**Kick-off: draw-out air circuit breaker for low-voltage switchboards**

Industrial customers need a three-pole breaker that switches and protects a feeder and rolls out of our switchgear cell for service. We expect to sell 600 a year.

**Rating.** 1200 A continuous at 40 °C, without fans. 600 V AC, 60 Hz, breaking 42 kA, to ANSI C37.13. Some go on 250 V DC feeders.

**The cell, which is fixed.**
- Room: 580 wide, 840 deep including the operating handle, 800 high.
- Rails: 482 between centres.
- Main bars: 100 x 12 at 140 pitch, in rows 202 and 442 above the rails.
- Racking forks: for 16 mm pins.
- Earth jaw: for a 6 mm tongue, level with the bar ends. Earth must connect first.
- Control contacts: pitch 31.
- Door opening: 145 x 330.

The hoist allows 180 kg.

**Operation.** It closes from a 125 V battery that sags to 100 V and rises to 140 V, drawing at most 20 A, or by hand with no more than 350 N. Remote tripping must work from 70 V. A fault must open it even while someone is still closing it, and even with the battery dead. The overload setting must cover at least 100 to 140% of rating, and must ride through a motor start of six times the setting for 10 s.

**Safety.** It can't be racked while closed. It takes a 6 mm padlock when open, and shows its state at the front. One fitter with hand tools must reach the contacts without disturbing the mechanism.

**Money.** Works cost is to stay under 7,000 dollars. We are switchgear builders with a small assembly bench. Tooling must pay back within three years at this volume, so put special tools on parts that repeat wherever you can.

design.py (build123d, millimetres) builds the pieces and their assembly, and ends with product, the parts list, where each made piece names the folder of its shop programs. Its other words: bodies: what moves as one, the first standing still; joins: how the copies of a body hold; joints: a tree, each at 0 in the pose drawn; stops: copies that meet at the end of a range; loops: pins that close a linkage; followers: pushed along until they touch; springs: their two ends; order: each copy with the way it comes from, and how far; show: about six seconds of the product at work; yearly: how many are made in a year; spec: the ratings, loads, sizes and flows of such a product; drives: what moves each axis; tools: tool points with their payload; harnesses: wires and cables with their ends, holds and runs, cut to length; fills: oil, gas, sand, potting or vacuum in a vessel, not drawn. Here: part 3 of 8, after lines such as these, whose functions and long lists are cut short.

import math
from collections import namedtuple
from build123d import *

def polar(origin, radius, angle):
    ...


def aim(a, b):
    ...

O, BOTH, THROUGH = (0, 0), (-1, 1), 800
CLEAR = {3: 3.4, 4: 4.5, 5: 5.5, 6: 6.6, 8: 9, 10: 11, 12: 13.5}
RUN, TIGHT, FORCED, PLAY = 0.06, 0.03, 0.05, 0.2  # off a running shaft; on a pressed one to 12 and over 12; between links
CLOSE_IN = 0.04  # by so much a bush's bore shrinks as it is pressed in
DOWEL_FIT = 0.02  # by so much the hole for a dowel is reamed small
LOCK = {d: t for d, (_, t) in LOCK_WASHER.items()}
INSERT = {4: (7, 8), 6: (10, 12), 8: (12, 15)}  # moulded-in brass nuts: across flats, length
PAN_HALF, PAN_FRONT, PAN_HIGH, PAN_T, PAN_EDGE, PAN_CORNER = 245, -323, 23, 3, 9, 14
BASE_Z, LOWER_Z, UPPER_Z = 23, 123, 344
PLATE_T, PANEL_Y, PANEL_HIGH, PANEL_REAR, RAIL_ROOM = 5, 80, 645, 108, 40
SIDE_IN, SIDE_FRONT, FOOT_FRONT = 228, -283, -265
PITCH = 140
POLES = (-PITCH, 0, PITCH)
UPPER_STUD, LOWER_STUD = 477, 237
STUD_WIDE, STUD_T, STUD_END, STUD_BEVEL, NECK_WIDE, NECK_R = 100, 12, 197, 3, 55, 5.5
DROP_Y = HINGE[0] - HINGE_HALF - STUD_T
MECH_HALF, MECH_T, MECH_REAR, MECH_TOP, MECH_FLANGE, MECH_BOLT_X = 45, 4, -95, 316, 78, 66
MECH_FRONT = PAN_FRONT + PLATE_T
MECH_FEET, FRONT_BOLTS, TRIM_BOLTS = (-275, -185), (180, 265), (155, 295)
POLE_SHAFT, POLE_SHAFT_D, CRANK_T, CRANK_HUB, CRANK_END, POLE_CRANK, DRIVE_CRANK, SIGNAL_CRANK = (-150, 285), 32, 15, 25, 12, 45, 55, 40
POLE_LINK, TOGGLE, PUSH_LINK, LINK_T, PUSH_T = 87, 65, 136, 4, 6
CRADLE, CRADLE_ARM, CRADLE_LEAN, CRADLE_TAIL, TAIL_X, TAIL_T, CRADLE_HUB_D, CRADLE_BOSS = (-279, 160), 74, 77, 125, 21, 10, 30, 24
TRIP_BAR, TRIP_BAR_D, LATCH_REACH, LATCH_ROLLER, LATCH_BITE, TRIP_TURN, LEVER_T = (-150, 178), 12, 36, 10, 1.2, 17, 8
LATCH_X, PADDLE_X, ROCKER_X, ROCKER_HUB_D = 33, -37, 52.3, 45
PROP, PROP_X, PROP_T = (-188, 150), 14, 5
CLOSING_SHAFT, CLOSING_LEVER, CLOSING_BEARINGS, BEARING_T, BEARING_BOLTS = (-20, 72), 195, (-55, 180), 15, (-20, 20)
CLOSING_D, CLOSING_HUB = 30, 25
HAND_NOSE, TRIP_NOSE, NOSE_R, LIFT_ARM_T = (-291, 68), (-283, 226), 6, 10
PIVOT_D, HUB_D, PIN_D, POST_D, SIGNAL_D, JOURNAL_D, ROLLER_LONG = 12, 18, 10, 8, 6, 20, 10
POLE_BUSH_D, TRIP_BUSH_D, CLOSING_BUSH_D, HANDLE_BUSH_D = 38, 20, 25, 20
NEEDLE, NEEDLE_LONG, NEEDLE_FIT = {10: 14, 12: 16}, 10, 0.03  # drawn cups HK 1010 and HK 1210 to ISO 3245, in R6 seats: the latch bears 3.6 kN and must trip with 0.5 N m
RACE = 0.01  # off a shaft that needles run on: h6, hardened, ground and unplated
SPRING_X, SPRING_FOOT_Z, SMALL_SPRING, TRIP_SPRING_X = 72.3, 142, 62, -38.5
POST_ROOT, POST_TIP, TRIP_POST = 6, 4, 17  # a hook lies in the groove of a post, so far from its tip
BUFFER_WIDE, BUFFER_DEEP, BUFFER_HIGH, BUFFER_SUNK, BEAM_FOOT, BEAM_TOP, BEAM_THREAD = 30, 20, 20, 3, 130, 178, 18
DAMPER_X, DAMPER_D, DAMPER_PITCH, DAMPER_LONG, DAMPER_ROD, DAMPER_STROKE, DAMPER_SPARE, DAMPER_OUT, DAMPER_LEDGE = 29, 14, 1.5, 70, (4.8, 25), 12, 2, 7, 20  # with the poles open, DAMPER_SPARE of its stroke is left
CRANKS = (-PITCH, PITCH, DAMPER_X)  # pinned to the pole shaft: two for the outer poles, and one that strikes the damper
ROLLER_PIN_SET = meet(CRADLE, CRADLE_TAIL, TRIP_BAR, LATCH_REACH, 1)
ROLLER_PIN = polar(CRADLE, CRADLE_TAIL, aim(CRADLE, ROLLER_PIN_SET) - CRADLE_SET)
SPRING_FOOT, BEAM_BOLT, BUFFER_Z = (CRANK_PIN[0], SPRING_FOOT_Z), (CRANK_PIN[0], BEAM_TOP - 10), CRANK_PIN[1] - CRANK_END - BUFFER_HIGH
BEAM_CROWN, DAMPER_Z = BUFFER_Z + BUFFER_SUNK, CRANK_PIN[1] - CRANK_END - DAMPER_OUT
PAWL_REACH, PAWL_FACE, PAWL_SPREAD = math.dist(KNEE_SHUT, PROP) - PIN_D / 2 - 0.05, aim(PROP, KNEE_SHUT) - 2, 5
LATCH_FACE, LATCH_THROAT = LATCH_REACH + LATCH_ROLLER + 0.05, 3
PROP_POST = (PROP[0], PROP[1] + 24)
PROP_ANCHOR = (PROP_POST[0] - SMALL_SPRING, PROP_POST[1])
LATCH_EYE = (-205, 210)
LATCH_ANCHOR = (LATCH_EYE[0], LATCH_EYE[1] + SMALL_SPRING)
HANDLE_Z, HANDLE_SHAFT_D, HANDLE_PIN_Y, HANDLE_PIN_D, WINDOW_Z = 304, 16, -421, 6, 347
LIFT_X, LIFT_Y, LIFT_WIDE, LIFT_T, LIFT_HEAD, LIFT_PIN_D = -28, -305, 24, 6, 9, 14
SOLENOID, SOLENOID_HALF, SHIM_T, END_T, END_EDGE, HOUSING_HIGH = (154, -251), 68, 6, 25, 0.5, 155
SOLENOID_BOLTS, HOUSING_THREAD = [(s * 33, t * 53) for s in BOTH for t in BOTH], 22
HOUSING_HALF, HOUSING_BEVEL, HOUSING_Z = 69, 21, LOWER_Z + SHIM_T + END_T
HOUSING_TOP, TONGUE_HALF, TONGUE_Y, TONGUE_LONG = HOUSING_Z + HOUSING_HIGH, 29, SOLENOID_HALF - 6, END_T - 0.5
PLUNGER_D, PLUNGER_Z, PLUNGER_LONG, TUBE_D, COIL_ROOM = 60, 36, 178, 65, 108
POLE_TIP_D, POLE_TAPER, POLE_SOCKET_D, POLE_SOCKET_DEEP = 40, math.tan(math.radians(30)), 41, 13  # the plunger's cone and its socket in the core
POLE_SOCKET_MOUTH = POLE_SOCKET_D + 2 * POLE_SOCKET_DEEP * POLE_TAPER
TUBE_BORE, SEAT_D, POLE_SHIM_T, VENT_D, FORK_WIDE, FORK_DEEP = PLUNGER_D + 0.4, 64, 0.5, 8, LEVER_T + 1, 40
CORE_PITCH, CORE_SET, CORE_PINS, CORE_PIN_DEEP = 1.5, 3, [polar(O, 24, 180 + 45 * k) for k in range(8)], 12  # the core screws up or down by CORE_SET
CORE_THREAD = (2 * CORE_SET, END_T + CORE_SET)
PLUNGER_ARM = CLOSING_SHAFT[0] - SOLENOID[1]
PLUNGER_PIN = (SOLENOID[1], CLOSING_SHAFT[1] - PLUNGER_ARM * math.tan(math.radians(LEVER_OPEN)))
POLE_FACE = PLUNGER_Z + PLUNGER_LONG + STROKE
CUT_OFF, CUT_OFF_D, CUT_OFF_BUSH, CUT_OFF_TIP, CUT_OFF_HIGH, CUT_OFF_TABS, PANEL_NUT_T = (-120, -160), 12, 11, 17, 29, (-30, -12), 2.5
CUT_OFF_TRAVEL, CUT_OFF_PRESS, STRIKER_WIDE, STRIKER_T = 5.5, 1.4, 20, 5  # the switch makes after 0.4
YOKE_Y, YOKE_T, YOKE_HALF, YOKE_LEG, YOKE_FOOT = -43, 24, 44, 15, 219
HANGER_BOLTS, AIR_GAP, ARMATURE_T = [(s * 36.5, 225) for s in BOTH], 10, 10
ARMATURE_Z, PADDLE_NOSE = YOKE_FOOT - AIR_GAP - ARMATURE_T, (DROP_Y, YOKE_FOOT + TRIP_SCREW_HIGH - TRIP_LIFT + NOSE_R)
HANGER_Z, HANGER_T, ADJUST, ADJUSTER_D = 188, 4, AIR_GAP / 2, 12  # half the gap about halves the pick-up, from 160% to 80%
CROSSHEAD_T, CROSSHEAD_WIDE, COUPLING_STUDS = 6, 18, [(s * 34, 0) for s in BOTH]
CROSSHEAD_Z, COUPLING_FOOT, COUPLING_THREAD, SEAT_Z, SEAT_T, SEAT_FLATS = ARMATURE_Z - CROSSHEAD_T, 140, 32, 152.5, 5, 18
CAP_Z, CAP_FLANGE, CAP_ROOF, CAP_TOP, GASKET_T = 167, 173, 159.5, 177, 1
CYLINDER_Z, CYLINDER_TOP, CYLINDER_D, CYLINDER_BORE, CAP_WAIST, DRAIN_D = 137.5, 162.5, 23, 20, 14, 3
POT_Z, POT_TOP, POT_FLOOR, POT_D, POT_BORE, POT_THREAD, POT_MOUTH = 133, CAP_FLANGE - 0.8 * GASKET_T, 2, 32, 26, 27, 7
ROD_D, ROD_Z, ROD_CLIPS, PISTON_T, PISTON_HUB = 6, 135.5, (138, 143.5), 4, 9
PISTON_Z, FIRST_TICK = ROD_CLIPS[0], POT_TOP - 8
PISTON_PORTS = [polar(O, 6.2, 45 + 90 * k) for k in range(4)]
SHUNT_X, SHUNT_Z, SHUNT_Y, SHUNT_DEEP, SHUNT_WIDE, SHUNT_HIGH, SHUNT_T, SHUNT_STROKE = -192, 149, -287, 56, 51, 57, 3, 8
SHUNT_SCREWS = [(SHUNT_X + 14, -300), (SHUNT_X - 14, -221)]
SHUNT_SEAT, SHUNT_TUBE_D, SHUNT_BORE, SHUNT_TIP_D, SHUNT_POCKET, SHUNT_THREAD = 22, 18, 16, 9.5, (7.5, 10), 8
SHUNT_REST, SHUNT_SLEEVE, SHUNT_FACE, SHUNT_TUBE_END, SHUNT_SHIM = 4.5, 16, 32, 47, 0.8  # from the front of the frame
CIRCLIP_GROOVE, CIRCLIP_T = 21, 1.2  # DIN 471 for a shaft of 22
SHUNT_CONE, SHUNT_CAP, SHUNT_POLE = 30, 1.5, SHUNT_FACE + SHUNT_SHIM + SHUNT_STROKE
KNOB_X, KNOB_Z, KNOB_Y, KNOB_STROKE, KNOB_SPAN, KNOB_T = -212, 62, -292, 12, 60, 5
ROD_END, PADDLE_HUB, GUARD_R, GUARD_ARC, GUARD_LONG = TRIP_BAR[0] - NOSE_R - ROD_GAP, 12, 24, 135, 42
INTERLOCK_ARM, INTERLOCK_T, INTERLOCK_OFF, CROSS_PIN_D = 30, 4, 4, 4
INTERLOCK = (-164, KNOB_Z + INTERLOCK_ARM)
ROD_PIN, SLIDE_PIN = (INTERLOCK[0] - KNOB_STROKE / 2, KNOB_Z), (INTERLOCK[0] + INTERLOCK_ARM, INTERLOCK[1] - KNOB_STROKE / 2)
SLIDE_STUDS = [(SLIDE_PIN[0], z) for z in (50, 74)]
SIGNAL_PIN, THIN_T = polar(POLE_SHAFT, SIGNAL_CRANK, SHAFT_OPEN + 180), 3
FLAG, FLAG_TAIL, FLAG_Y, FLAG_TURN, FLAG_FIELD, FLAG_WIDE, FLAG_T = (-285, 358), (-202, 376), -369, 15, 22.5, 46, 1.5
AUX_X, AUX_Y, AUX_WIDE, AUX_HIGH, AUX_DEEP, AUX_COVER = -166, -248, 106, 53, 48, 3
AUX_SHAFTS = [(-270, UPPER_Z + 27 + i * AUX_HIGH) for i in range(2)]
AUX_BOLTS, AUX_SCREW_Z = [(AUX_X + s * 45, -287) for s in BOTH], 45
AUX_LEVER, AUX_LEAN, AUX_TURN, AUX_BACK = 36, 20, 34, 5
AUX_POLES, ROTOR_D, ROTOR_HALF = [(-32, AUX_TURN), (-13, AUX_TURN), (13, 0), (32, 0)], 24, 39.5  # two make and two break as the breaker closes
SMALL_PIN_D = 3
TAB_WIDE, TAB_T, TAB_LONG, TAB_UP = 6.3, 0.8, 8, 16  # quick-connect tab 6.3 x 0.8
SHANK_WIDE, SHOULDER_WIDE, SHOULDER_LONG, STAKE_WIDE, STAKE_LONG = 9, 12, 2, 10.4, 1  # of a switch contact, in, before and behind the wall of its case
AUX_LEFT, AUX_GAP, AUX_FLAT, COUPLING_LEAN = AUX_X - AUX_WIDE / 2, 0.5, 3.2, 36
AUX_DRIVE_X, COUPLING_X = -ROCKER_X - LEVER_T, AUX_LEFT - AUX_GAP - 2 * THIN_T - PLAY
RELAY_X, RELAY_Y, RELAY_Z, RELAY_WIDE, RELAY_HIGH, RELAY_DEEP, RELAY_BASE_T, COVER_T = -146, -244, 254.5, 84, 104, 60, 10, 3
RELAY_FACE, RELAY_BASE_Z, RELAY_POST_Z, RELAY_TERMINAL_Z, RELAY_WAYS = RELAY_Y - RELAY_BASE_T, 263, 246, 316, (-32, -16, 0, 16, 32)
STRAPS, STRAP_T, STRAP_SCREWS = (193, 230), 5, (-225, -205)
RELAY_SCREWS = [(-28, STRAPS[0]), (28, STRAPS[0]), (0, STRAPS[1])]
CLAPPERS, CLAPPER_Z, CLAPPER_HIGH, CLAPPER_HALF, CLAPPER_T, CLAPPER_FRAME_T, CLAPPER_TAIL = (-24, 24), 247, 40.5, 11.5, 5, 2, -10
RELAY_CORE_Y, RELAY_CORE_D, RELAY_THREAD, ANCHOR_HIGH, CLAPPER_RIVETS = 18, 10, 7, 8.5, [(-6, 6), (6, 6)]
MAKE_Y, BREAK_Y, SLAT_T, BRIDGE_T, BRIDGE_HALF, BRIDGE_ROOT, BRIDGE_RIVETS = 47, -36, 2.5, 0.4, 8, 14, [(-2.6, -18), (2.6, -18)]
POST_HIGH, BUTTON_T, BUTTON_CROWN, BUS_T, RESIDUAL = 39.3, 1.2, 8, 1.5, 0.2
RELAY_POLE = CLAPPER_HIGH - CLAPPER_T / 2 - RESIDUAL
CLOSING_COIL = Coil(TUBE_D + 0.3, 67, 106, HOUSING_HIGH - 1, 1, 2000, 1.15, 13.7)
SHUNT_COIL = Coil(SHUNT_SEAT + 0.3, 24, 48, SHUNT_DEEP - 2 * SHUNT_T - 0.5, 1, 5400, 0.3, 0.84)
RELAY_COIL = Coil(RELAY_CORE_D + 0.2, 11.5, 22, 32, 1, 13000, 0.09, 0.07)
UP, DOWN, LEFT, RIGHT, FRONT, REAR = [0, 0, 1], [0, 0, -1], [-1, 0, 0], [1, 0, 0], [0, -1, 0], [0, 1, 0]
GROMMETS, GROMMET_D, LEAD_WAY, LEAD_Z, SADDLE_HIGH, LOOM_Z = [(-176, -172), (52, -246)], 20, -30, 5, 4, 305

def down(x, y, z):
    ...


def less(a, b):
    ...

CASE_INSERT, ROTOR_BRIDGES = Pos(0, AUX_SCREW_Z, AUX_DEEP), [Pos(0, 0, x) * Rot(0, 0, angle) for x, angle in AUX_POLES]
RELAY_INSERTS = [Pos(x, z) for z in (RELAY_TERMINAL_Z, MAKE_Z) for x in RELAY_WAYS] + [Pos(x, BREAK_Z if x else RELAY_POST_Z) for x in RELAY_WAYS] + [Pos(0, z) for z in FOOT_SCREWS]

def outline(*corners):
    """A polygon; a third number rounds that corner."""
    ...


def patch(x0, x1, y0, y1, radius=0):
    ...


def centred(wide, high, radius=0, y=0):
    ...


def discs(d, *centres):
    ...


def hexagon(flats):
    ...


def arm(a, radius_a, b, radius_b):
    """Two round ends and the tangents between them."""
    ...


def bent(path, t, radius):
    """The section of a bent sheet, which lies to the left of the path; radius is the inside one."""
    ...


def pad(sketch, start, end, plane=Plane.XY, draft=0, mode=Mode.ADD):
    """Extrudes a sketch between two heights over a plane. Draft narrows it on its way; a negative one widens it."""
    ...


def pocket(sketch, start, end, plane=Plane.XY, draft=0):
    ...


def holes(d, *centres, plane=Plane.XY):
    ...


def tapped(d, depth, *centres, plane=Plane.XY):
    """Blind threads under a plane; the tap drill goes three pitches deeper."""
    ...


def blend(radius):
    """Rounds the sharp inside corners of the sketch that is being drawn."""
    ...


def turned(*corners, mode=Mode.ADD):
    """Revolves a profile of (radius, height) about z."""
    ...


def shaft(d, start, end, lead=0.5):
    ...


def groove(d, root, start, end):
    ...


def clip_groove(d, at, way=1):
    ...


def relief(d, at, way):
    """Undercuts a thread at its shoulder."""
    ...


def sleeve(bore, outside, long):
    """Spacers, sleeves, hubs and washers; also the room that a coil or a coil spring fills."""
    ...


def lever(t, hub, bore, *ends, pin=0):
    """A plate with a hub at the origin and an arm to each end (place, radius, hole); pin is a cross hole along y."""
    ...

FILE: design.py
def make_mechanism_plate_right():
    t, root = MECH_T, 2.5 * MECH_T
    with BuildPart() as p:
        pad(outline((MECH_FRONT + root, LOWER_Z + root), (MECH_REAR, LOWER_Z + root), (MECH_REAR, 265, 10), (-130, MECH_TOP, 20), (MECH_FRONT + root, MECH_TOP)), MECH_HALF, MECH_HALF + t, Plane.YZ)
        pad(bent([(MECH_HALF, MECH_FRONT + 3 * t), (MECH_HALF, MECH_FRONT), (MECH_FLANGE, MECH_FRONT)], t, t), 140, MECH_TOP)
        pad(bent([(MECH_HALF, LOWER_Z + 3 * t), (MECH_HALF, LOWER_Z), (MECH_FLANGE, LOWER_Z)], t, t), -MECH_REAR, 295, Plane.XZ)
        holes(CLEAR[8], *[(MECH_BOLT_X, y) for y in MECH_FEET])
        for d, heights in ((5, FRONT_BOLTS), (6, TRIM_BOLTS)):
            holes(CLEAR[d], *[(MECH_BOLT_X, z) for z in heights], plane=Plane.XZ)
        holes(POLE_BUSH_D, POLE_SHAFT, plane=Plane.YZ)
        holes(TRIP_BUSH_D, TRIP_BAR, plane=Plane.YZ)
        holes(PIVOT_D, CRADLE, PROP, plane=Plane.YZ)
        holes(POST_D, PROP_ANCHOR, LATCH_ANCHOR, plane=Plane.YZ)
        holes(8.4, SPRING_FOOT, BEAM_BOLT, plane=Plane.YZ)
    return p.part


def make_mechanism_plate_left():
    with BuildPart() as p:
        add(make_mechanism_plate_right())
        mirror(about=Plane.YZ, mode=Mode.REPLACE)
    return p.part


def make_buffer_beam():
    """Ties the mechanism plates together at the rear; its post carries the opening buffer, and its ledge the damper."""
    post, end, under = BUFFER_WIDE / 2, DAMPER_X + DAMPER_D, BEAM_CROWN - DAMPER_LEDGE
    with BuildPart() as p:
        pad(outline((-MECH_HALF, BEAM_FOOT), (MECH_HALF, BEAM_FOOT), (MECH_HALF, BEAM_TOP), (post, BEAM_TOP, 5), (post, under, 5), (end, under, 1), (end, BEAM_CROWN, 1),
                    (-post - 9, BEAM_CROWN, 1), (-post - 9, BEAM_TOP, 6), (-MECH_HALF, BEAM_TOP)), -BUFFER_DEEP / 2, BUFFER_DEEP / 2)
        pocket(centred(BUFFER_WIDE + 2, BUFFER_HIGH, 1, BUFFER_Z + BUFFER_HIGH / 2), -BUFFER_DEEP, BUFFER_DEEP)
        pocket(discs(DAMPER_D, (DAMPER_X, 0)), -under, -BEAM_CROWN, Plane.XZ)
        for s in BOTH:
            for _, z in (SPRING_FOOT, BEAM_BOLT):
                tapped(8, BEAM_THREAD, plane=Plane((s * MECH_HALF, z, 0), z_dir=(s, 0, 0)))
    return p.part


def bush(bore, outside, long, tight=FORCED):
    """A flanged bronze bush; the flange, 3 thick, stands on z = 0."""
    r = (outside + tight) / 2
    with BuildPart() as p:
        turned((bore / 2, -long), (r - 0.5, -long), (r, 0.5 - long), (r, 0), (outside / 2 + 2.5, 0), (outside / 2 + 2.5, 3), (bore / 2, 3))
    return p.part


def make_handle_bush():
    return bush(HANDLE_SHAFT_D + CLOSE_IN, HANDLE_BUSH_D, PLATE_T + 1.3)


def make_pole_shaft_bush():
    return bush(POLE_SHAFT_D + CLOSE_IN, POLE_BUSH_D, 12)


def make_trip_bar_bush():
    """A light press closes its bore by 0.02, to the R6 seat that the needle cup wants."""
    return bush(NEEDLE[TRIP_BAR_D] - NEEDLE_FIT + CLOSE_IN / 2, TRIP_BUSH_D, 7.7, DOWEL_FIT)


def make_closing_shaft_bush():
    return bush(JOURNAL_D + CLOSE_IN, CLOSING_BUSH_D, BEARING_T)


def make_pole_shaft():
    with BuildPart() as p:
        shaft(POLE_SHAFT_D - RUN, -PITCH - 12, PITCH + 12, 1)
        holes(8, *[(0, x) for x in CRANKS], plane=Plane.XZ)
        holes(5, *[(0, s * (ROCKER_X + LEVER_T / 2)) for s in BOTH], plane=Plane.XZ)
    return p.part


def make_centre_crank():
    return lever(CRANK_T, CRANK_HUB, POLE_SHAFT_D, ((POLE_CRANK, 0), CRANK_END, PIN_D), ((0, -DRIVE_CRANK), CRANK_END, PIN_D), ((-SIGNAL_CRANK, 0), 8, SIGNAL_D))


def make_pole_crank():
    return lever(CRANK_T, CRANK_HUB, POLE_SHAFT_D, ((POLE_CRANK, 0), CRANK_END, PIN_D), pin=8)


def make_spring_rocker():
    return lever(LEVER_T, ROCKER_HUB_D / 2, POLE_SHAFT_D, ((POLE_CRANK, 0), 9, POST_D), ((-SIGNAL_CRANK, 0), 8, SIGNAL_D), pin=5)


def make_cradle_arm():
    return lever(PUSH_T, CRADLE_BOSS, CRADLE_HUB_D + PLAY, ((CRADLE_ARM, 0), 11, PIN_D))


def make_cradle_tail():
    """Carries the latch roller; its toe rests on the shelf when the cradle has reset."""
    return lever(TAIL_T, CRADLE_BOSS, CRADLE_HUB_D + PLAY, (less(ROLLER_PIN, CRADLE), 11, PIN_D), ((40, LOWER_Z + 5 - CRADLE[1]), 5, 0))


def make_holding_pawl(stock=0):
    """The knee pin rides up its front and it snaps under. Its top leans 2 degrees, so that the load draws it in until its toe stops on the shelf."""
    reach = (PAWL_REACH + stock) / math.cos(math.radians(PAWL_SPREAD))
    with BuildPart() as p:
        pad(outline((-9, 0), (12, 0), (*polar(O, reach, PAWL_FACE - PAWL_SPREAD), 2), (*polar(O, reach, PAWL_FACE + PAWL_SPREAD), 0.5)), 0, PROP_T)
        pad(arm(O, 14, (-22, LOWER_Z + 5 - PROP[1]), 5), 0, PROP_T)
        holes(HUB_D)
        holes(POST_D, less(PROP_POST, PROP))
    return p.part


def make_trip_latch(stock=0):
    """Hooks over the cradle's roller, which lies on its own y axis. Its face is an arc about the trip bar, so that the load can't turn it."""
    face, back = LATCH_FACE - stock, -LATCH_ROLLER - 0.05
    with BuildSketch() as throat:
        add(outline((back, 24), (back, 2 * face), (face, 2 * face), (face, 24)))
        Circle(face, mode=Mode.INTERSECT)
        fillet(throat.vertices().group_by(Axis.X)[0].sort_by(Axis.Y)[-1], LATCH_THROAT)
    with BuildPart() as p:
        pad(outline((0, 0), (back, 22, 4), (back, LATCH_REACH), (LATCH_BITE, LATCH_REACH), (LATCH_BITE, LATCH_FACE + 3), (-10, LATCH_FACE + 11, 4), (-24, LATCH_FACE + 6, 6), (-24, 20, 15), (-10, -4)), 0, LEVER_T)
        pocket(throat.sketch, 0, LEVER_T)
        pad(discs(24), 0, LEVER_T)
        holes(TRIP_BAR_D)
        holes(4, (0, LEVER_T / 2), plane=Plane.YZ)
    return p.part


LATCH_LEAN = aim(TRIP_BAR, ROLLER_PIN_SET) - 90
UPRIGHT_PINS = [x + PADDLE_X for x in POLES] + [LIFT_X]  # cross pins of the trip bar
LEVEL_PINS = [SHUNT_X, KNOB_X]


def make_trip_bar():
    with BuildPart() as p:
        shaft(TRIP_BAR_D - RACE, KNOB_X - 8, PITCH + PADDLE_X + 8)
        holes(4, *[(0, x) for x in UPRIGHT_PINS], plane=Plane.XZ)
        holes(4, *[(0, x) for x in LEVEL_PINS], plane=Plane.YZ)
        holes(4, (0, LATCH_X + LEVER_T / 2), plane=Plane.YZ.rotated((0, 0, LATCH_LEAN)))
    return p.part


def make_hand_trip_arm():
    """It is cranked to clear the hub of the cradle when tripped."""
    eye = less(LATCH_EYE, TRIP_BAR)
    with BuildPart() as p:
        add(lever(LEVER_T, 12, TRIP_BAR_D, (eye, 10, 0), pin=4))
        pad(arm(eye, 10, less(TRIP_NOSE, TRIP_BAR), NOSE_R), 0, LEVER_T)
        holes(POST_D, eye)
    return p.part


def make_overcurrent_paddle():
    """Reaches over the tongue of the armature, which is live."""
    nose = less(PADDLE_NOSE, TRIP_BAR)
    elbow = polar(nose, 21, 177)
    with BuildPart() as p:
        add(lever(LEVER_T, 12, TRIP_BAR_D, (elbow, NOSE_R, 0), pin=4))
        pad(arm(elbow, NOSE_R, nose, NOSE_R), 0, LEVER_T)
    return p.part


def hanging_paddle(z):
    return lever(LEVER_T, PADDLE_HUB, TRIP_BAR_D, ((TRIP_BAR[1] - z, 0), NOSE_R, 0), pin=4)


def make_shunt_trip_paddle():
    return hanging_paddle(SHUNT_Z)


def make_knob_paddle():
    return hanging_paddle(KNOB_Z)


def headed_pin(d, grip):
    with BuildPart() as p:
        shaft(d - RUN, -1, grip + 3)
        pad(discs(d + 4), -2, 0)
        clip_groove(d, grip)
    return p.part


def make_link_pin():
    return headed_pin(PIN_D, LINK_GRIP)


def make_cradle_pin():
    return headed_pin(PIN_D, CRADLE_GRIP)


def make_signal_pin():
    return headed_pin(SIGNAL_D, THIN_GRIP)


def clipped_pin(d, grip, long):
    with BuildPart() as p:
        shaft(d - RUN, -long / 2, long / 2)
        for s in BOTH:
            clip_groove(d, s * grip / 2, s)
    return p.part


def make_knee_pin():
    return clipped_pin(PIN_D, LINK_GRIP, 2 * (PROP_X + PROP_T) + 1)


def make_pivot_pin():
    return clipped_pin(PIVOT_D, PIVOT_GRIP, 106)


def make_pivot_hub():
    return sleeve(PIVOT_D, HUB_D - RUN, 2 * MECH_HALF - 0.6)


def make_cradle_hub():
    """Carries 450 N m from the arm to the tail."""
    return sleeve(PIVOT_D, CRADLE_HUB_D, 2 * MECH_HALF - 0.6)


def make_opening_buffer():
    """90 Shore A; the poles come to rest on it once the damper has braked them."""
    with BuildPart() as p:
        pad(centred(BUFFER_WIDE, BUFFER_DEEP), 0, BUFFER_HIGH)
    return p.part


def make_latch_roller():
    return sleeve(NEEDLE[PIN_D] - NEEDLE_FIT, 2 * LATCH_ROLLER, ROLLER_LONG)


def pressed_stud(d, seat, grip, collar=0, play=RUN):
    with BuildPart() as p:
        shaft(d - play, -1, collar + grip + 2.5)
        turned((0, -seat), (d / 2 - 0.3, -seat), ((d + TIGHT) / 2, 0.8 - seat), ((d + TIGHT) / 2, -0.5), ((d - play) / 2, 0), O)
        if collar:
            pad(discs(d + TIGHT), -1, 0)
            pad(discs(d + 6), 0, collar)
        clip_groove(d, collar + grip)
    return p.part

def make_latch_roller_stud():
    return pressed_stud(PIN_D, TAIL_T, ROLLER_LONG + 2 * PLAY, play=RACE)


def make_signal_stud():
    return pressed_stud(SIGNAL_D, LEVER_T, THIN_T + 2 * PLAY)


def make_interlock_stud():
    return pressed_stud(POST_D, PLATE_T, INTERLOCK_T + 2 * PLAY, INTERLOCK_OFF)


def spring_post(long):
    with BuildPart() as p:
        shaft(POST_D + TIGHT, 0, long)
        groove(POST_D, POST_ROOT, long - POST_TIP - 1.5, long - POST_TIP + 1.5)
    return p.part


def make_short_spring_post():
    return spring_post(24)


def make_long_spring_post():
    return spring_post(32)


def make_trip_spring_post():
    return spring_post(TRIP_POST)


def make_spring_anchor():
    """Takes the hook of an opening spring, and screws a mechanism plate to the buffer beam."""
    hook = SPRING_X - MECH_HALF - MECH_T - LOCK[8]
    with BuildPart() as p:
        shaft(POST_D, -BEAM_THREAD, hook + POST_TIP)
        pad(hexagon(14), 0, 12)
        groove(POST_D, POST_ROOT, hook - 1.5, hook + 1.5)
    return p.part


def make_closing_arm():
    return lever(LEVER_T, CLOSING_HUB, CLOSING_D + PLAY, ((CLOSING_LEVER, 0), 12, PIN_D))


def make_lift_arm():
    """Its round nose lies on the pin of the lift bar."""
    nose = (math.dist(HAND_NOSE, CLOSING_SHAFT), 0)
    with BuildPart() as p:
        pad(arm(O, 26, nose, NOSE_R - 1.5), 0, LIFT_ARM_T)
        pad(discs(2 * NOSE_R, nose), 0, LIFT_ARM_T)
        holes(CLOSING_D + PLAY)
    return p.part


def make_striker():
    """Stands out from the lift arm, and presses the blocking and cut-off switches at the top of the stroke."""
    with BuildPart() as p:
        pad(patch(-STRIKER_WIDE / 2, STRIKER_WIDE / 2, -STRIKER_T, 0), -7, LIFT_X - LIFT_ARM_T / 2 - CUT_OFF[0])
    return p.part


def plunger_slot():
    return arm((PLUNGER_ARM - 1, 0), 5.1, (PLUNGER_ARM + 2, 0), 5.1)


def make_solenoid_arm():
    with BuildPart() as p:
        pad(arm(O, CLOSING_HUB, (PLUNGER_ARM + 1, 0), 12), 0, LEVER_T)
        holes(CLOSING_D + PLAY)
        pocket(plunger_slot(), 0, LEVER_T)
    return p.part


def make_closing_shaft():
    """Its arms are welded on in a jig that holds them by their pin holes."""
    start, end = CLOSING_BEARINGS
    with BuildPart() as p:
        shaft(JOURNAL_D - RUN, start - 9, end + 9)
        shaft(CLOSING_D, start + BEARING_T / 2 + 3.5, end - BEARING_T / 2 - 3.5)
    return p.part


def make_bearing_block():
    foot = BASE_Z - CLOSING_SHAFT[1]
    with BuildPart() as p:
        pad(outline((-32, foot), (32, foot), (20, 22, 16), (-20, 22, 16)), -BEARING_T / 2, BEARING_T / 2)
        holes(CLOSING_BUSH_D)
        tapped(8, 18, *[(y, 0) for y in BEARING_BOLTS], plane=Plane.XZ.offset(-foot))
    return p.part


# Closing solenoid
def octagon(half, face, bevel, r=2):
    corners = [(face, -SOLENOID_HALF), (half, bevel - SOLENOID_HALF), (half, SOLENOID_HALF - bevel), (face, SOLENOID_HALF)]
    return outline(*[(x, y, r) for x, y in corners], *[(-x, y, r) for x, y in corners[::-1]])


def housing_section(r=2):
    return octagon(HOUSING_HALF, 30, HOUSING_BEVEL, r)


def tongues(play=0):
    front_one = patch(-TONGUE_HALF - play, TONGUE_HALF + play, -SOLENOID_HALF - 1, play - TONGUE_Y)
    return front_one + Rot(0, 0, 180) * front_one


def make_solenoid_housing():
    """Its front and rear faces run on as tongues, which locate the end plates."""
    with BuildPart() as p:
        pad(housing_section(), 0, HOUSING_HIGH)
        pad(housing_section() & tongues(), -TONGUE_LONG, HOUSING_HIGH + TONGUE_LONG)
        holes(COIL_ROOM)
        pocket(centred(2 * LEAD_Z, 4 * LEAD_Z), 0, 90, Plane.YZ.rotated((0, 0, LEAD_WAY)))  # coil leads
        for end in (Plane(down(0, 0, 0)), Plane.XY.offset(HOUSING_HIGH)):
            tapped(10, HOUSING_THREAD, *SOLENOID_BOLTS, plane=end)
    return p.part


def make_solenoid_packer():
    with BuildPart() as p:
        pad(octagon(71, 46, 25), 0, SHIM_T)
        holes(PLUNGER_D + 2)
        holes(CLEAR[10], *SOLENOID_BOLTS)
    return p.part


def end_plate(bore):
    with BuildPart() as p:
        with BuildSketch():
            add(octagon(73, 48, 25))
            add(tongues(0.5), mode=Mode.SUBTRACT)
            blend(1.5)
        extrude(amount=END_T)
        holes(bore)
        chamfer(p.edges().group_by(Axis.Z)[0] + p.edges().group_by(Axis.Z)[-1], END_EDGE)
        holes(CLEAR[10], *SOLENOID_BOLTS)
    return p.part


def make_solenoid_end_plate():
    return end_plate(SEAT_D)


def make_solenoid_top_plate():
    """Its bore is threaded for the core."""
    with BuildPart() as p:
        add(end_plate(SEAT_D - CORE_PITCH))
        pocket(discs(SEAT_D), CORE_SET, END_T)
    return p.part


def make_solenoid_tube():
    """Guides the plunger; its shoulder stands on the lower end plate, at z = 0."""
    with BuildPart() as p:
        shaft(SEAT_D + FORCED, -END_T, 1)
        pad(discs(TUBE_D), 0, HOUSING_HIGH - 0.5)
        holes(TUBE_BORE)
    return p.part


def make_solenoid_core():
    """The fixed pole. A tommy bar, through the window of the upper shelf, screws it up or down until the plunger lifts the knee 2 clear of the holding pawls.
    The lock screw then stands in one of its eight holes, which are 0.2 of height apart. Its bore vents the room over the plunger."""
    (start, top), r, floor = CORE_THREAD, CLEAR[5] / 2, POLE_FACE + POLE_SHIM_T - HOUSING_TOP
    rim = floor - POLE_SOCKET_DEEP
    with BuildPart() as p:
        shaft(PLUNGER_D, rim, start + 1)
        shaft(SEAT_D, start, top, 1)
        turned((0, rim), (POLE_SOCKET_MOUTH / 2, rim), (POLE_SOCKET_D / 2, floor), (0, floor), mode=Mode.SUBTRACT)
        holes(VENT_D)
        for at in CORE_PINS:
            revolve(Pos(*at, top) * (Plane.XZ * outline(O, (r, 0), (r, -CORE_PIN_DEEP), (0, -CORE_PIN_DEEP - 0.6 * r))), Axis((*at, 0), UP), mode=Mode.SUBTRACT)
    return p.part


def make_pole_shim():
    """Keeps the plunger from sticking to the core."""
    return sleeve(VENT_D + 2, POLE_TIP_D, POLE_SHIM_T)


def make_solenoid_plunger():
    """Its cone works near the middle of the coil, and brings the pull forward to where the contacts touch. It lands on its flat tip."""
    r, tip, lead = PLUNGER_D / 2, POLE_TIP_D / 2, 1.5
    with BuildPart() as p:
        turned((0, 0), (r - lead, 0), (r, lead), (r, PLUNGER_LONG - (r - tip) / POLE_TAPER), (tip, PLUNGER_LONG), (0, PLUNGER_LONG))
        pocket(centred(FORK_WIDE, 2 * PLUNGER_D), 0, FORK_DEEP)
        holes(PIN_D, (0, PLUNGER_PIN[1] - PLUNGER_Z), plane=Plane.YZ)
    return p.part


def make_plunger_pin():
    return clipped_pin(PIN_D, PLUNGER_GRIP, PLUNGER_D + 7)


def make_solenoid_spacer():
    return sleeve(CLEAR[10], 18, UPPER_Z - PAN_T - HOUSING_TOP - END_T)


def former(coil):
    return sleeve(coil.bore, coil.eye - 0.1, coil.long)


def cheek(coil):
    return sleeve(coil.eye, coil.outside, coil.cheek)


def winding(coil):
    return sleeve(coil.eye, coil.outside, coil.long - 2 * coil.cheek)


def cheek_places(coil, places):
    return [place * Pos(0, 0, z) for place in places for z in (0, coil.long - coil.cheek)]


def make_closing_coil():
    return winding(CLOSING_COIL)


def make_closing_former():
    return former(CLOSING_COIL)


def make_closing_cheek():
    return cheek(CLOSING_COIL)


# Overcurrent trips
def yoke_stack():
    inside, top = YOKE_HALF - YOKE_LEG, LOWER_STUD + STUD_T / 2
    with BuildPart() as p:
        pad(outline((-YOKE_HALF, YOKE_FOOT), (-inside, YOKE_FOOT), (-inside, top), (inside, top), (inside, YOKE_FOOT), (YOKE_HALF, YOKE_FOOT),
                    (YOKE_HALF, top + YOKE_LEG, 6), (-YOKE_HALF, top + YOKE_LEG, 6)), -YOKE_T / 2, YOKE_T / 2)
        holes(CLEAR[4], *HANGER_BOLTS)
    return p.part


def make_trip_yoke():
    with BuildPart() as p:
        add(yoke_stack())
        holes(CLEAR[6], plane=Plane.XZ)
    return p.part


def make_dashpot_hanger():
    """The toe of its leg points at the ticks of the cup, behind which the back panel has its window."""
    back, top, foot = YOKE_T / 2 + HANGER_T, LOWER_STUD - STUD_T / 2, HANGER_Z + 3 * HANGER_T
    leg = [(26, foot, 1.5), (26, FIRST_TICK + 6, 1.5), (13, FIRST_TICK + 1), (13, FIRST_TICK), (32, FIRST_TICK, 2), (32, foot, 1.5)]
    with BuildPart() as p:
        pad(bent([(-12, HANGER_Z), (back, HANGER_Z), (back, top)], HANGER_T, 3.5), -12, 12, Plane.YZ)
        pad(outline((-YOKE_HALF, top), (-YOKE_HALF, foot, 2), *leg, (YOKE_HALF, foot, 2), (YOKE_HALF, top)), HANGER_T - back, -back, Plane.XZ)
        holes(ADJUSTER_D)
        holes(4, *HANGER_BOLTS, plane=Plane.XZ)
    return p.part


def make_trip_armature():
    near, far, tongue = -YOKE_T / 2, YOKE_T / 2 - 0.8, DROP_Y - YOKE_Y - 9
    with BuildPart() as p:
        pad(outline((-YOKE_HALF, tongue, 2), (PADDLE_X + 7, tongue, 2), (PADDLE_X + 7, near, 4), (YOKE_HALF, near), (YOKE_HALF, far), (-YOKE_HALF, far)), 0, ARMATURE_T)
        holes(ROD_D)
        holes(5, *COUPLING_STUDS)
        holes(6, (PADDLE_X, DROP_Y - YOKE_Y))
    return p.part


def make_crosshead():
    """The coupling springs hold the armature down on it. At a short circuit they give, and the armature trips without waiting for the piston."""
    with BuildPart() as p:
        pad(centred(2 * YOKE_HALF - 2, CROSSHEAD_WIDE), 0, CROSSHEAD_T)
        holes(ROD_D)
        holes(CLEAR[6], *COUPLING_STUDS)
        holes(SMALL_PIN_D, (0, CROSSHEAD_T / 2), plane=Plane.XZ)
    return p.part


def make_dashpot_cap():
    """Its cylinder hangs mouth down in the oil, so that the rising piston presses the oil, with 7 bar at most, and never sucks at it. What passes the rod drains back at the waist.
    The crosshead rests on its neck, which screws up and down in the hanger and so sets the pick-up. The rod's play in the neck, above the oil, is the breather."""
    with BuildPart() as p:
        shaft(CYLINDER_D, CYLINDER_Z, CAP_FLANGE)
        shaft(POT_THREAD, CAP_Z, CAP_TOP)
        pad(hexagon(POT_D), CAP_FLANGE, CAP_TOP)
        shaft(ADJUSTER_D, CAP_FLANGE, CROSSHEAD_Z)
        groove(POT_THREAD, POT_THREAD - 1.6, CAP_FLANGE - 1.5, CAP_FLANGE)
        groove(POT_THREAD, CAP_WAIST, CYLINDER_TOP, CAP_Z)
        pocket(discs(CYLINDER_BORE), CYLINDER_Z, CAP_ROOF)
        holes(ROD_D)
        holes(DRAIN_D, (0, CYLINDER_TOP + 2), plane=Plane.XZ)
    return p.part


def make_dashpot_gasket():
    return sleeve(POT_THREAD - 1, POT_D, GASKET_T)


def make_dashpot_cup():
    with BuildPart() as p:
        turned((0, POT_Z), (POT_D / 2 - 1, POT_Z), (POT_D / 2, POT_Z + 1), (POT_D / 2, POT_TOP), (0, POT_TOP))
        pocket(discs(POT_BORE), POT_Z + POT_FLOOR, POT_TOP)
        pocket(discs(POT_THREAD), POT_TOP - POT_MOUTH, POT_TOP)
        for tick in [FIRST_TICK - k * ADJUST / 2 for k in range(3)]:  # 160, 120 and 80%
            groove(POT_D, POT_D - 0.6, tick - 0.25, tick + 0.25)
    return p.part


def make_dashpot_piston():
    """Rises as the oil creeps round its rim, which is the delay: in 10,000 cSt, from the lowest setting to the highest, 65 to 120 s at twice the pick-up and 14 to 33 s at six times.
    Its ports let it fall back."""
    with BuildPart() as p:
        shaft(CYLINDER_BORE - PLAY, PISTON_Z, PISTON_Z + PISTON_T, 0.3)
        pad(discs(PISTON_HUB), PISTON_Z, ROD_CLIPS[1])
        holes(ROD_D)
        holes(2.5, *PISTON_PORTS)
    return p.part


def make_valve_disc():
    return sleeve(PISTON_HUB + PLAY, CYLINDER_BORE - 2, 0.3)


def make_dashpot_rod():
    """Its upper end guides the armature."""
    with BuildPart() as p:
        shaft(ROD_D - RUN, ROD_Z, YOKE_FOOT - 1)
        for at, way in zip(ROD_CLIPS, BOTH):
            clip_groove(ROD_D, at, way)
        holes(SMALL_PIN_D, (0, CROSSHEAD_Z + CROSSHEAD_T / 2), plane=Plane.XZ)
    return p.part


def make_coupling_stud():
    with BuildPart() as p:
        shaft(5, ARMATURE_Z - 1, ARMATURE_Z + ARMATURE_T - 1)
        turned((0, COUPLING_FOOT), (2.5, COUPLING_FOOT), (3, COUPLING_FOOT + 0.5), (3, ARMATURE_Z), (0, ARMATURE_Z))
        relief(5, ARMATURE_Z, 1)
    return p.part


def make_spring_seat():
    """A nut that sets the instantaneous trip, after the pick-up, between 7 and 12 times the rating. The magnet saturates from 5 kA: at 12 kA and the full gap it pulls 126 N at the crest and 88 on the mean.
    As drawn the two springs hold 85 N, which is 10 times. The nut goes 3 down for 7 times at that gap, and 15.5 up, to 210 N, for 12 times at half the gap."""
    with BuildPart() as p:
        pad(hexagon(SEAT_FLATS), -SEAT_T, 0)
        pad(discs(12), 0, 3)
        holes(6)
    return p.part


# Shunt trip, trip knob and racking interlock
def make_shunt_trip_frame():
    t, axis, top, back = SHUNT_T, (0, SHUNT_Z - LOWER_Z), SHUNT_HIGH - SHUNT_T, SHUNT_DEEP - SHUNT_T
    with BuildPart() as p:
        pad(bent([(-25, 0), (t, 0), (t, top), (back, top), (back, 0), (SHUNT_DEEP + 20, 0)], t, 2.5), -SHUNT_WIDE / 2, SHUNT_WIDE / 2, Plane.YZ)
        holes(SHUNT_SEAT, axis, plane=Plane.XZ)
        pocket(discs(3, (-20, 45), (20, 11)), 0, -t, Plane.XZ)
        pocket(discs(3, (-20, 30)), top, SHUNT_HIGH)
        holes(CLEAR[5], *[less(screw, (SHUNT_X, SHUNT_Y)) for screw in SHUNT_SCREWS])
    return p.part


def make_shunt_trip_sleeve():
    """Leads the flux from the frame into the plunger."""
    with BuildPart() as p:
        shaft(SHUNT_SEAT - RUN, 0, SHUNT_SLEEVE, 0.3)
        holes(SHUNT_TUBE_D)
    return p.part


def make_shunt_trip_tube():
    """Guides the plunger; the screw in its head sets the stroke. With sleeve and core it draws out as one, to free the coil."""
    with BuildPart() as p:
        turned((0, -SHUNT_CAP), (11.5, -SHUNT_CAP), (12, 0.5 - SHUNT_CAP), (12, 0), O)
        shaft(SHUNT_TUBE_D + FORCED, -1, SHUNT_TUBE_END, 0.3)
        pocket(discs(SHUNT_BORE), SHUNT_T, SHUNT_DEEP)
        holes(4)
    return p.part


def cone_depth(d):
    """How far the cone of the shunt trip runs from its tip to that diameter."""
    return (d - SHUNT_TIP_D) / 2 / math.tan(math.radians(SHUNT_CONE))


def make_shunt_trip_plunger():
    d = SHUNT_BORE - PLAY
    with BuildPart() as p:
        turned((0, SHUNT_REST), (d / 2 - 0.5, SHUNT_REST), (d / 2, SHUNT_REST + 0.5), (d / 2, SHUNT_FACE - cone_depth(d)), (SHUNT_TIP_D / 2, SHUNT_FACE), (0, SHUNT_FACE))
        tapped(3, SHUNT_THREAD + 1.5, plane=Plane.XY.offset(SHUNT_FACE))
    return p.part


def make_shunt_trip_rod():
    with BuildPart() as p:
        shaft(3, SHUNT_FACE - SHUNT_THREAD, SHUNT_FACE + 1, 0.3)
        turned((0, SHUNT_FACE), (2, SHUNT_FACE), (2, ROD_END - SHUNT_Y - 0.5), (1.5, ROD_END - SHUNT_Y), (0, ROD_END - SHUNT_Y))
        relief(3, SHUNT_FACE, -1)
    return p.part


def make_shunt_trip_core():
    """Its hollow cone evens out the pull over the stroke."""
    mouth = SHUNT_BORE - 1
    rim = SHUNT_POLE - cone_depth(mouth)
    with BuildPart() as p:
        shaft(SHUNT_SEAT - RUN, SHUNT_TUBE_END, SHUNT_DEEP + 4)
        shaft(SHUNT_BORE + FORCED, rim, SHUNT_TUBE_END + 1, 0.3)
        groove(SHUNT_SEAT, CIRCLIP_GROOVE, SHUNT_DEEP, SHUNT_DEEP + CIRCLIP_T + 0.1)
        turned((0, rim), (mouth / 2, rim), (SHUNT_TIP_D / 2, SHUNT_POLE), (0, SHUNT_POLE), mode=Mode.SUBTRACT)
        pocket(discs(SHUNT_POCKET[0]), SHUNT_POLE, SHUNT_POLE + SHUNT_POCKET[1])
        holes(4.3)
    return p.part


def make_shunt_trip_coil():
    return winding(SHUNT_COIL)


def make_shunt_trip_former():
    return former(SHUNT_COIL)


def make_shunt_trip_cheek():
    return cheek(SHUNT_COIL)


def make_trip_knob():
    with BuildPart() as p:
        turned((0, 0), (10, 0), (10.5, 15, 1.5), (14.5, 15, 1.5), (16, 3), (21, 5, 3), (20.7, 21, 12), (0, 23))
        insert_rooms(8, [down(0, 0, 0)])
    return p.part


def make_knob_rod():
    with BuildPart() as p:
        shaft(8, -INSERT[8][1], ROD_END - KNOB_Y)
        clip_groove(8, KNOB_STROKE + KNOB_T)
        holes(CROSS_PIN_D - DOWEL_FIT, (0, ROD_PIN[0] - KNOB_Y), plane=Plane.YZ)
    return p.part


def make_knob_bracket():
    top = KNOB_Z - BASE_Z + 11
    with BuildPart() as p:
        pad(bent([(0, top), (0, 0), (KNOB_SPAN, 0), (KNOB_SPAN, top)], KNOB_T, 1.5 * KNOB_T), -8.5, 8.5, Plane.YZ)
        holes(8.3, (0, KNOB_Z - BASE_Z), plane=Plane.XZ)
    return p.part


def make_knob_guard():
    with BuildPart() as p:
        revolve(Plane.XZ.rotated((0, 0, 180 - GUARD_ARC / 2)) * patch(GUARD_R, GUARD_R + THIN_T, 0, GUARD_LONG), Axis.Z, GUARD_ARC)
    return p.part


def make_interlock_crank():
    """Turns the push of the knob into the lift of the slide."""
    ways = [aim(INTERLOCK, pin) for pin in (ROD_PIN, SLIDE_PIN)]
    with BuildPart() as p:
        add(lever(INTERLOCK_T, 10, POST_D, *[(polar(O, INTERLOCK_ARM + 1, way), 7, 0) for way in ways]))
        for way in ways:
            pocket(arm(polar(O, INTERLOCK_ARM - 1, way), 2.15, polar(O, INTERLOCK_ARM + 1.5, way), 2.15), 0, INTERLOCK_T)
    return p.part


def make_interlock_slide():
    """Drops 10 into a notch of the cell's rail at each position. The knob has tripped the breaker before it lifts the slide clear."""
    y, z = SLIDE_PIN
    with BuildPart() as p:
        pad(patch(y - 12, y + 12, BASE_Z + 2, z + 8, 2), 0, INTERLOCK_T)
        pocket(arm(polar(SLIDE_STUDS[0], KNOB_STROKE, -90), 4.15, SLIDE_STUDS[1], 4.15), 0, INTERLOCK_T)
        holes(CROSS_PIN_D - DOWEL_FIT, SLIDE_PIN)
    return p.part


# Flag, auxiliary switches, control relay, terminal block
def make_flag_arm():
    nose, z = FLAG_Y - FLAG[0], WINDOW_Z - FLAG[1]
    with BuildPart() as p:
        pad(arm(O, 8, less(FLAG_TAIL, FLAG), 7), 0, THIN_T)
        pad(outline((0, -7), (0, 7), (nose, z + 10), (nose, z - 4), (-45, -9, 20)), 0, THIN_T)
        holes(6, O, less(FLAG_TAIL, FLAG))
    return p.part


def make_flag():
    """Two fields: the upper fills the window while the contacts are open, and the lower, bent back by the flag's turn, rises square into it as they close."""
    crease = (0, -FLAG_FIELD / 2)
    with BuildPart() as p:
        pad(bent([polar(crease, FLAG_FIELD, FLAG_TURN - 90), crease, (0, FLAG_FIELD / 2 + 1)], FLAG_T, FLAG_T), -FLAG_WIDE / 2, FLAG_WIDE / 2, Plane.YZ)
    return p.part


def make_flag_bracket():
    high = FLAG[1] - UPPER_Z
    with BuildPart() as p:
        pad(outline((-14, -high), (14, -high), (7, 8, 6), (-7, 8, 6)), 0, THIN_T)
        holes(6)
    return p.part


def switch_case_moulding():
    """Its back is at z = 0, its underside at y = 0; it is open to the front."""
    half, middle = AUX_WIDE / 2, AUX_SHAFTS[0][1] - UPPER_Z
    with BuildPart() as p:
        pad(patch(-half, half, -0.5, AUX_HIGH + 0.5, 2.5), AUX_DEEP, 0, draft=0.55)
        pad(patch(-half, half, 0, AUX_HIGH), 0, AUX_DEEP, mode=Mode.INTERSECT)
        pocket(patch(12.5 - half, half - 12.5, 4, AUX_HIGH - 4, 3), AUX_DEEP, AUX_BACK, draft=1)
        pad(outline((-6, AUX_SCREW_Z - 6, 5), (6, AUX_SCREW_Z - 6, 5), (6, AUX_HIGH - 2), (-6, AUX_HIGH - 2)), AUX_DEEP, AUX_BACK, draft=-1)
        with BuildSketch():
            with Locations(*[(x, middle + s * (TAB_UP + TAB_T / 2)) for x, _ in AUX_POLES for s in BOTH]):
                Rectangle(SHANK_WIDE + PLAY, TAB_T + PLAY / 2)
        extrude(amount=AUX_BACK, taper=-0.6, mode=Mode.SUBTRACT)
        for x, y in AUX_BOLTS:
            for end in (0, -AUX_HIGH):
                pocket(discs(5.2, (x - AUX_X, AUX_Y - y)), -AUX_HIGH / 2, end, Plane.XZ, draft=-0.6)
        insert_rooms(4, [CASE_INSERT])
    return p.part


def make_auxiliary_switch_case():
    with BuildPart() as p:
        add(switch_case_moulding())
        holes(POST_D, (AUX_SHAFTS[0][1] - UPPER_Z, AUX_Y - AUX_SHAFTS[0][0]), plane=Plane.YZ)
    return p.part


def make_auxiliary_switch_cover():
    with BuildPart() as p:
        pad(patch(-AUX_WIDE / 2, AUX_WIDE / 2, 0.3, AUX_HIGH - 0.3, 2), 0, AUX_COVER)
        fillet(p.edges().group_by(Axis.Z)[-1], 1)
        holes(CLEAR[4], (0, AUX_SCREW_Z))
    return p.part


def make_switch_bridge():
    """Joins the two fingers of a way; its ring stands clear of the shaft."""
    with BuildPart() as p:
        with BuildSketch():
            add(centred(4, ROTOR_D + 1))
            add(discs(ROTOR_D), mode=Mode.INTERSECT)
            add(discs(18))
            add(discs(14), mode=Mode.SUBTRACT)
        extrude(amount=4, both=True)
    return p.part


def rotor_moulding():
    r = ROTOR_D / 2
    with BuildPart() as p:
        turned((0, -ROTOR_HALF), (r, -ROTOR_HALF), (r, -4.5), (r - 3, -3), (r - 3, 3), (r, 4.5), (r, ROTOR_HALF), (0, ROTOR_HALF))
        add(each(make_switch_bridge(), ROTOR_BRIDGES), mode=Mode.SUBTRACT)
        for s in BOTH:
            pocket(discs(POST_D - 1.5), 0, s * ROTOR_HALF, draft=-0.6)
    return p.part


def make_switch_rotor():
    with BuildPart() as p:
        add(rotor_moulding())
        holes(POST_D)
        holes(SMALL_PIN_D + 0.1, plane=Plane.YZ)
    return p.part


def switch_strip(ear_wide, ear_long):
    tip, back = ROTOR_D / 2 - 1.3, AUX_Y - AUX_SHAFTS[0][0]
    flank, wall, end = TAB_UP - tip, back - AUX_BACK, back + STAKE_LONG + TAB_LONG
    widths = [(TAB_WIDE, -back, end), (SHOULDER_WIDE, wall - SHOULDER_LONG, wall), (SHANK_WIDE, wall, back), (ear_wide, back, back + ear_long)]
    with BuildPart() as p:
        for wide, start, stop in widths:
            pad(patch(start, stop, 0, 2 * TAB_UP), -wide / 2, wide / 2)
        pad(bent([(-flank, TAB_UP), (0, tip), (flank, TAB_UP), (end, TAB_UP)], TAB_T, 2 * TAB_T), -SHOULDER_WIDE, SHOULDER_WIDE, mode=Mode.INTERSECT)
    return p.part


def switch_contact_blank():
    """As stamped, before its ears are staked."""
    return switch_strip(SHANK_WIDE, STAKE_LONG * (STAKE_WIDE - TAB_WIDE) / (SHANK_WIDE - TAB_WIDE))


def make_switch_contact():
    """Presses on the rotor; its tail is the tab behind the case. Its shoulders inside the wall take the pull of a receptacle, and its two ears, staked outside, the push."""
    return switch_strip(STAKE_WIDE, STAKE_LONG)


def d_hole():
    return discs(POST_D) & patch(-POST_D, AUX_FLAT, -POST_D, POST_D)


def make_coupling_crank():
    with BuildPart() as p:
        pad(arm(O, 8, (AUX_LEVER, 0), 7), 0, THIN_T)
        pocket(d_hole(), 0, THIN_T)
        holes(SIGNAL_D, (AUX_LEVER, 0))
    return p.part


def switch_shaft(end):
    """From the left of the case, z = 0, to its end; a flat and a clip at the left take the coupling crank."""
    seat, tip = -AUX_GAP - THIN_T, -AUX_GAP - THIN_T - 3
    with BuildPart() as p:
        shaft(POST_D - RUN, tip, end - AUX_LEFT)
        clip_groove(POST_D, seat, -1)
        pocket(patch(AUX_FLAT - RUN / 2, POST_D, -POST_D, POST_D), -AUX_GAP, tip, Plane.XY.rotated((0, 0, COUPLING_LEAN)))
        holes(SMALL_PIN_D, (0, AUX_WIDE / 2), plane=Plane.YZ)
    return p.part


def make_lower_switch_shaft():
    return switch_shaft(AUX_DRIVE_X + THIN_T)


def make_upper_switch_shaft():
    return switch_shaft(AUX_LEFT + AUX_WIDE)


def make_relay_strap():
    with BuildPart() as p:
        pad(bent([(-SIDE_IN, STRAP_SCREWS[1] + 9), (-SIDE_IN, RELAY_Y), (-MECH_FLANGE - 6, RELAY_Y)], STRAP_T, STRAP_T), -7.5, 7.5)
        holes(5, *[(RELAY_X + x, 0) for x, _ in RELAY_SCREWS], plane=Plane.XZ)
        holes(5, *[(y, 0) for y in STRAP_SCREWS], plane=Plane.YZ)
    return p.part


def make_relay_base():
    """Its face is at z = 0; a peg keeps each magnet from turning on its screw."""
    face = Plane((0, -RELAY_BASE_Z, 0))
    with BuildPart() as p:
        pad(patch(-RELAY_WIDE / 2, RELAY_WIDE / 2, STRAPS[0] - 9, RELAY_TERMINAL_Z + 9, 3), 0, -RELAY_BASE_T, face, draft=1)
        pad(discs(3.9, *[(x, CLAPPER_Z) for x in CLAPPERS]), 0, CLAPPER_FRAME_T, face)
        for d, at in [(5, at) for at in RELAY_SCREWS] + [(4, (x, CLAPPER_Z + RELAY_CORE_Y)) for x in CLAPPERS]:
            pocket(discs(CLEAR[d], at), 0, -RELAY_BASE_T, face, draft=-1)
        insert_rooms(4, within([face.location], RELAY_INSERTS))
    return p.part


def make_relay_frame():
    out = CLAPPER_HALF + CLAPPER_FRAME_T
    with BuildPart() as p:
        pad(bent([(-out, CLAPPER_HIGH + 5), (-out, 0), (out, 0), (out, CLAPPER_HIGH + 5)], CLAPPER_FRAME_T, CLAPPER_FRAME_T), -29, 15, Plane.XZ)
        pocket(patch(7, 40, CLAPPER_HIGH - 2, 60, 2), -out, out, Plane.YZ)
        holes(4)
        holes(CLEAR[4], (0, RELAY_CORE_Y))
        holes(SMALL_PIN_D - DOWEL_FIT, (0, CLAPPER_HIGH), (CLAPPER_TAIL, ANCHOR_HIGH), plane=Plane.YZ)
    return p.part


def make_relay_core():
    """The coil stands on its foot, clear of the frame's bends."""
    with BuildPart() as p:
        pad(discs(14), CLAPPER_FRAME_T, 2 * CLAPPER_FRAME_T)
        shaft(RELAY_CORE_D, CLAPPER_FRAME_T, RELAY_POLE, 0.3)
        tapped(4, RELAY_THREAD + 3, plane=Plane(down(0, 0, CLAPPER_FRAME_T)))
    return p.part


def make_residual_shim():
    """Keeps the armature from sticking to the core."""
    with BuildPart() as p:
        pad(discs(RELAY_CORE_D - 1), RELAY_POLE, RELAY_POLE + RESIDUAL)
    return p.part


def make_relay_coil():
    return winding(RELAY_COIL)


def make_relay_former():
    return former(RELAY_COIL)


def make_relay_cheek():
    return cheek(RELAY_COIL)

def make_relay_armature():
    """The spring hangs on a pin across its forked tail."""
    with BuildPart() as p:
        pad(patch(PLAY - CLAPPER_HALF, CLAPPER_HALF - PLAY, CLAPPER_TAIL - 4, RELAY_CORE_Y + RELAY_CORE_D / 2, 1), -CLAPPER_T / 2, CLAPPER_T / 2)
        pocket(patch(-3.5, 3.5, 2 * CLAPPER_TAIL, CLAPPER_TAIL + 4, 1), -CLAPPER_T, CLAPPER_T)
        holes(2.1, *CLAPPER_RIVETS)
        holes(SMALL_PIN_D + PLAY, plane=Plane.YZ)
        holes(SMALL_PIN_D, (CLAPPER_TAIL, 0), plane=Plane.YZ)
    return p.part


def make_bridge_carrier():
    with BuildPart() as p:
        pad(patch(-10, 10, BREAK_Y + BRIDGE_ROOT, MAKE_Y - BRIDGE_ROOT, 2), CLAPPER_T / 2, CLAPPER_T / 2 + SLAT_T)
        holes(2.1, *CLAPPER_RIVETS, *[(x, at + s * y) for s, at in zip(BOTH, (BREAK_Y, MAKE_Y)) for x, y in BRIDGE_RIVETS])
    return p.part


def make_relay_bridge():
    """Its head joins two posts, and its stem is the contact spring."""
    half = [(6, BRIDGE_RIVETS[0][1] - 3.2, 1), (6, -BRIDGE_ROOT, 0), (5, -3.5, 1.5), (BRIDGE_HALF + 3.5, -3.5, 2), (BRIDGE_HALF + 3.5, 3.5, 2)]
    with BuildPart() as p:
        pad(outline(*half, *[(-x, y, r) for x, y, r in half[::-1]]), 0, BRIDGE_T)
        holes(2.1, *BRIDGE_RIVETS)
    return p.part
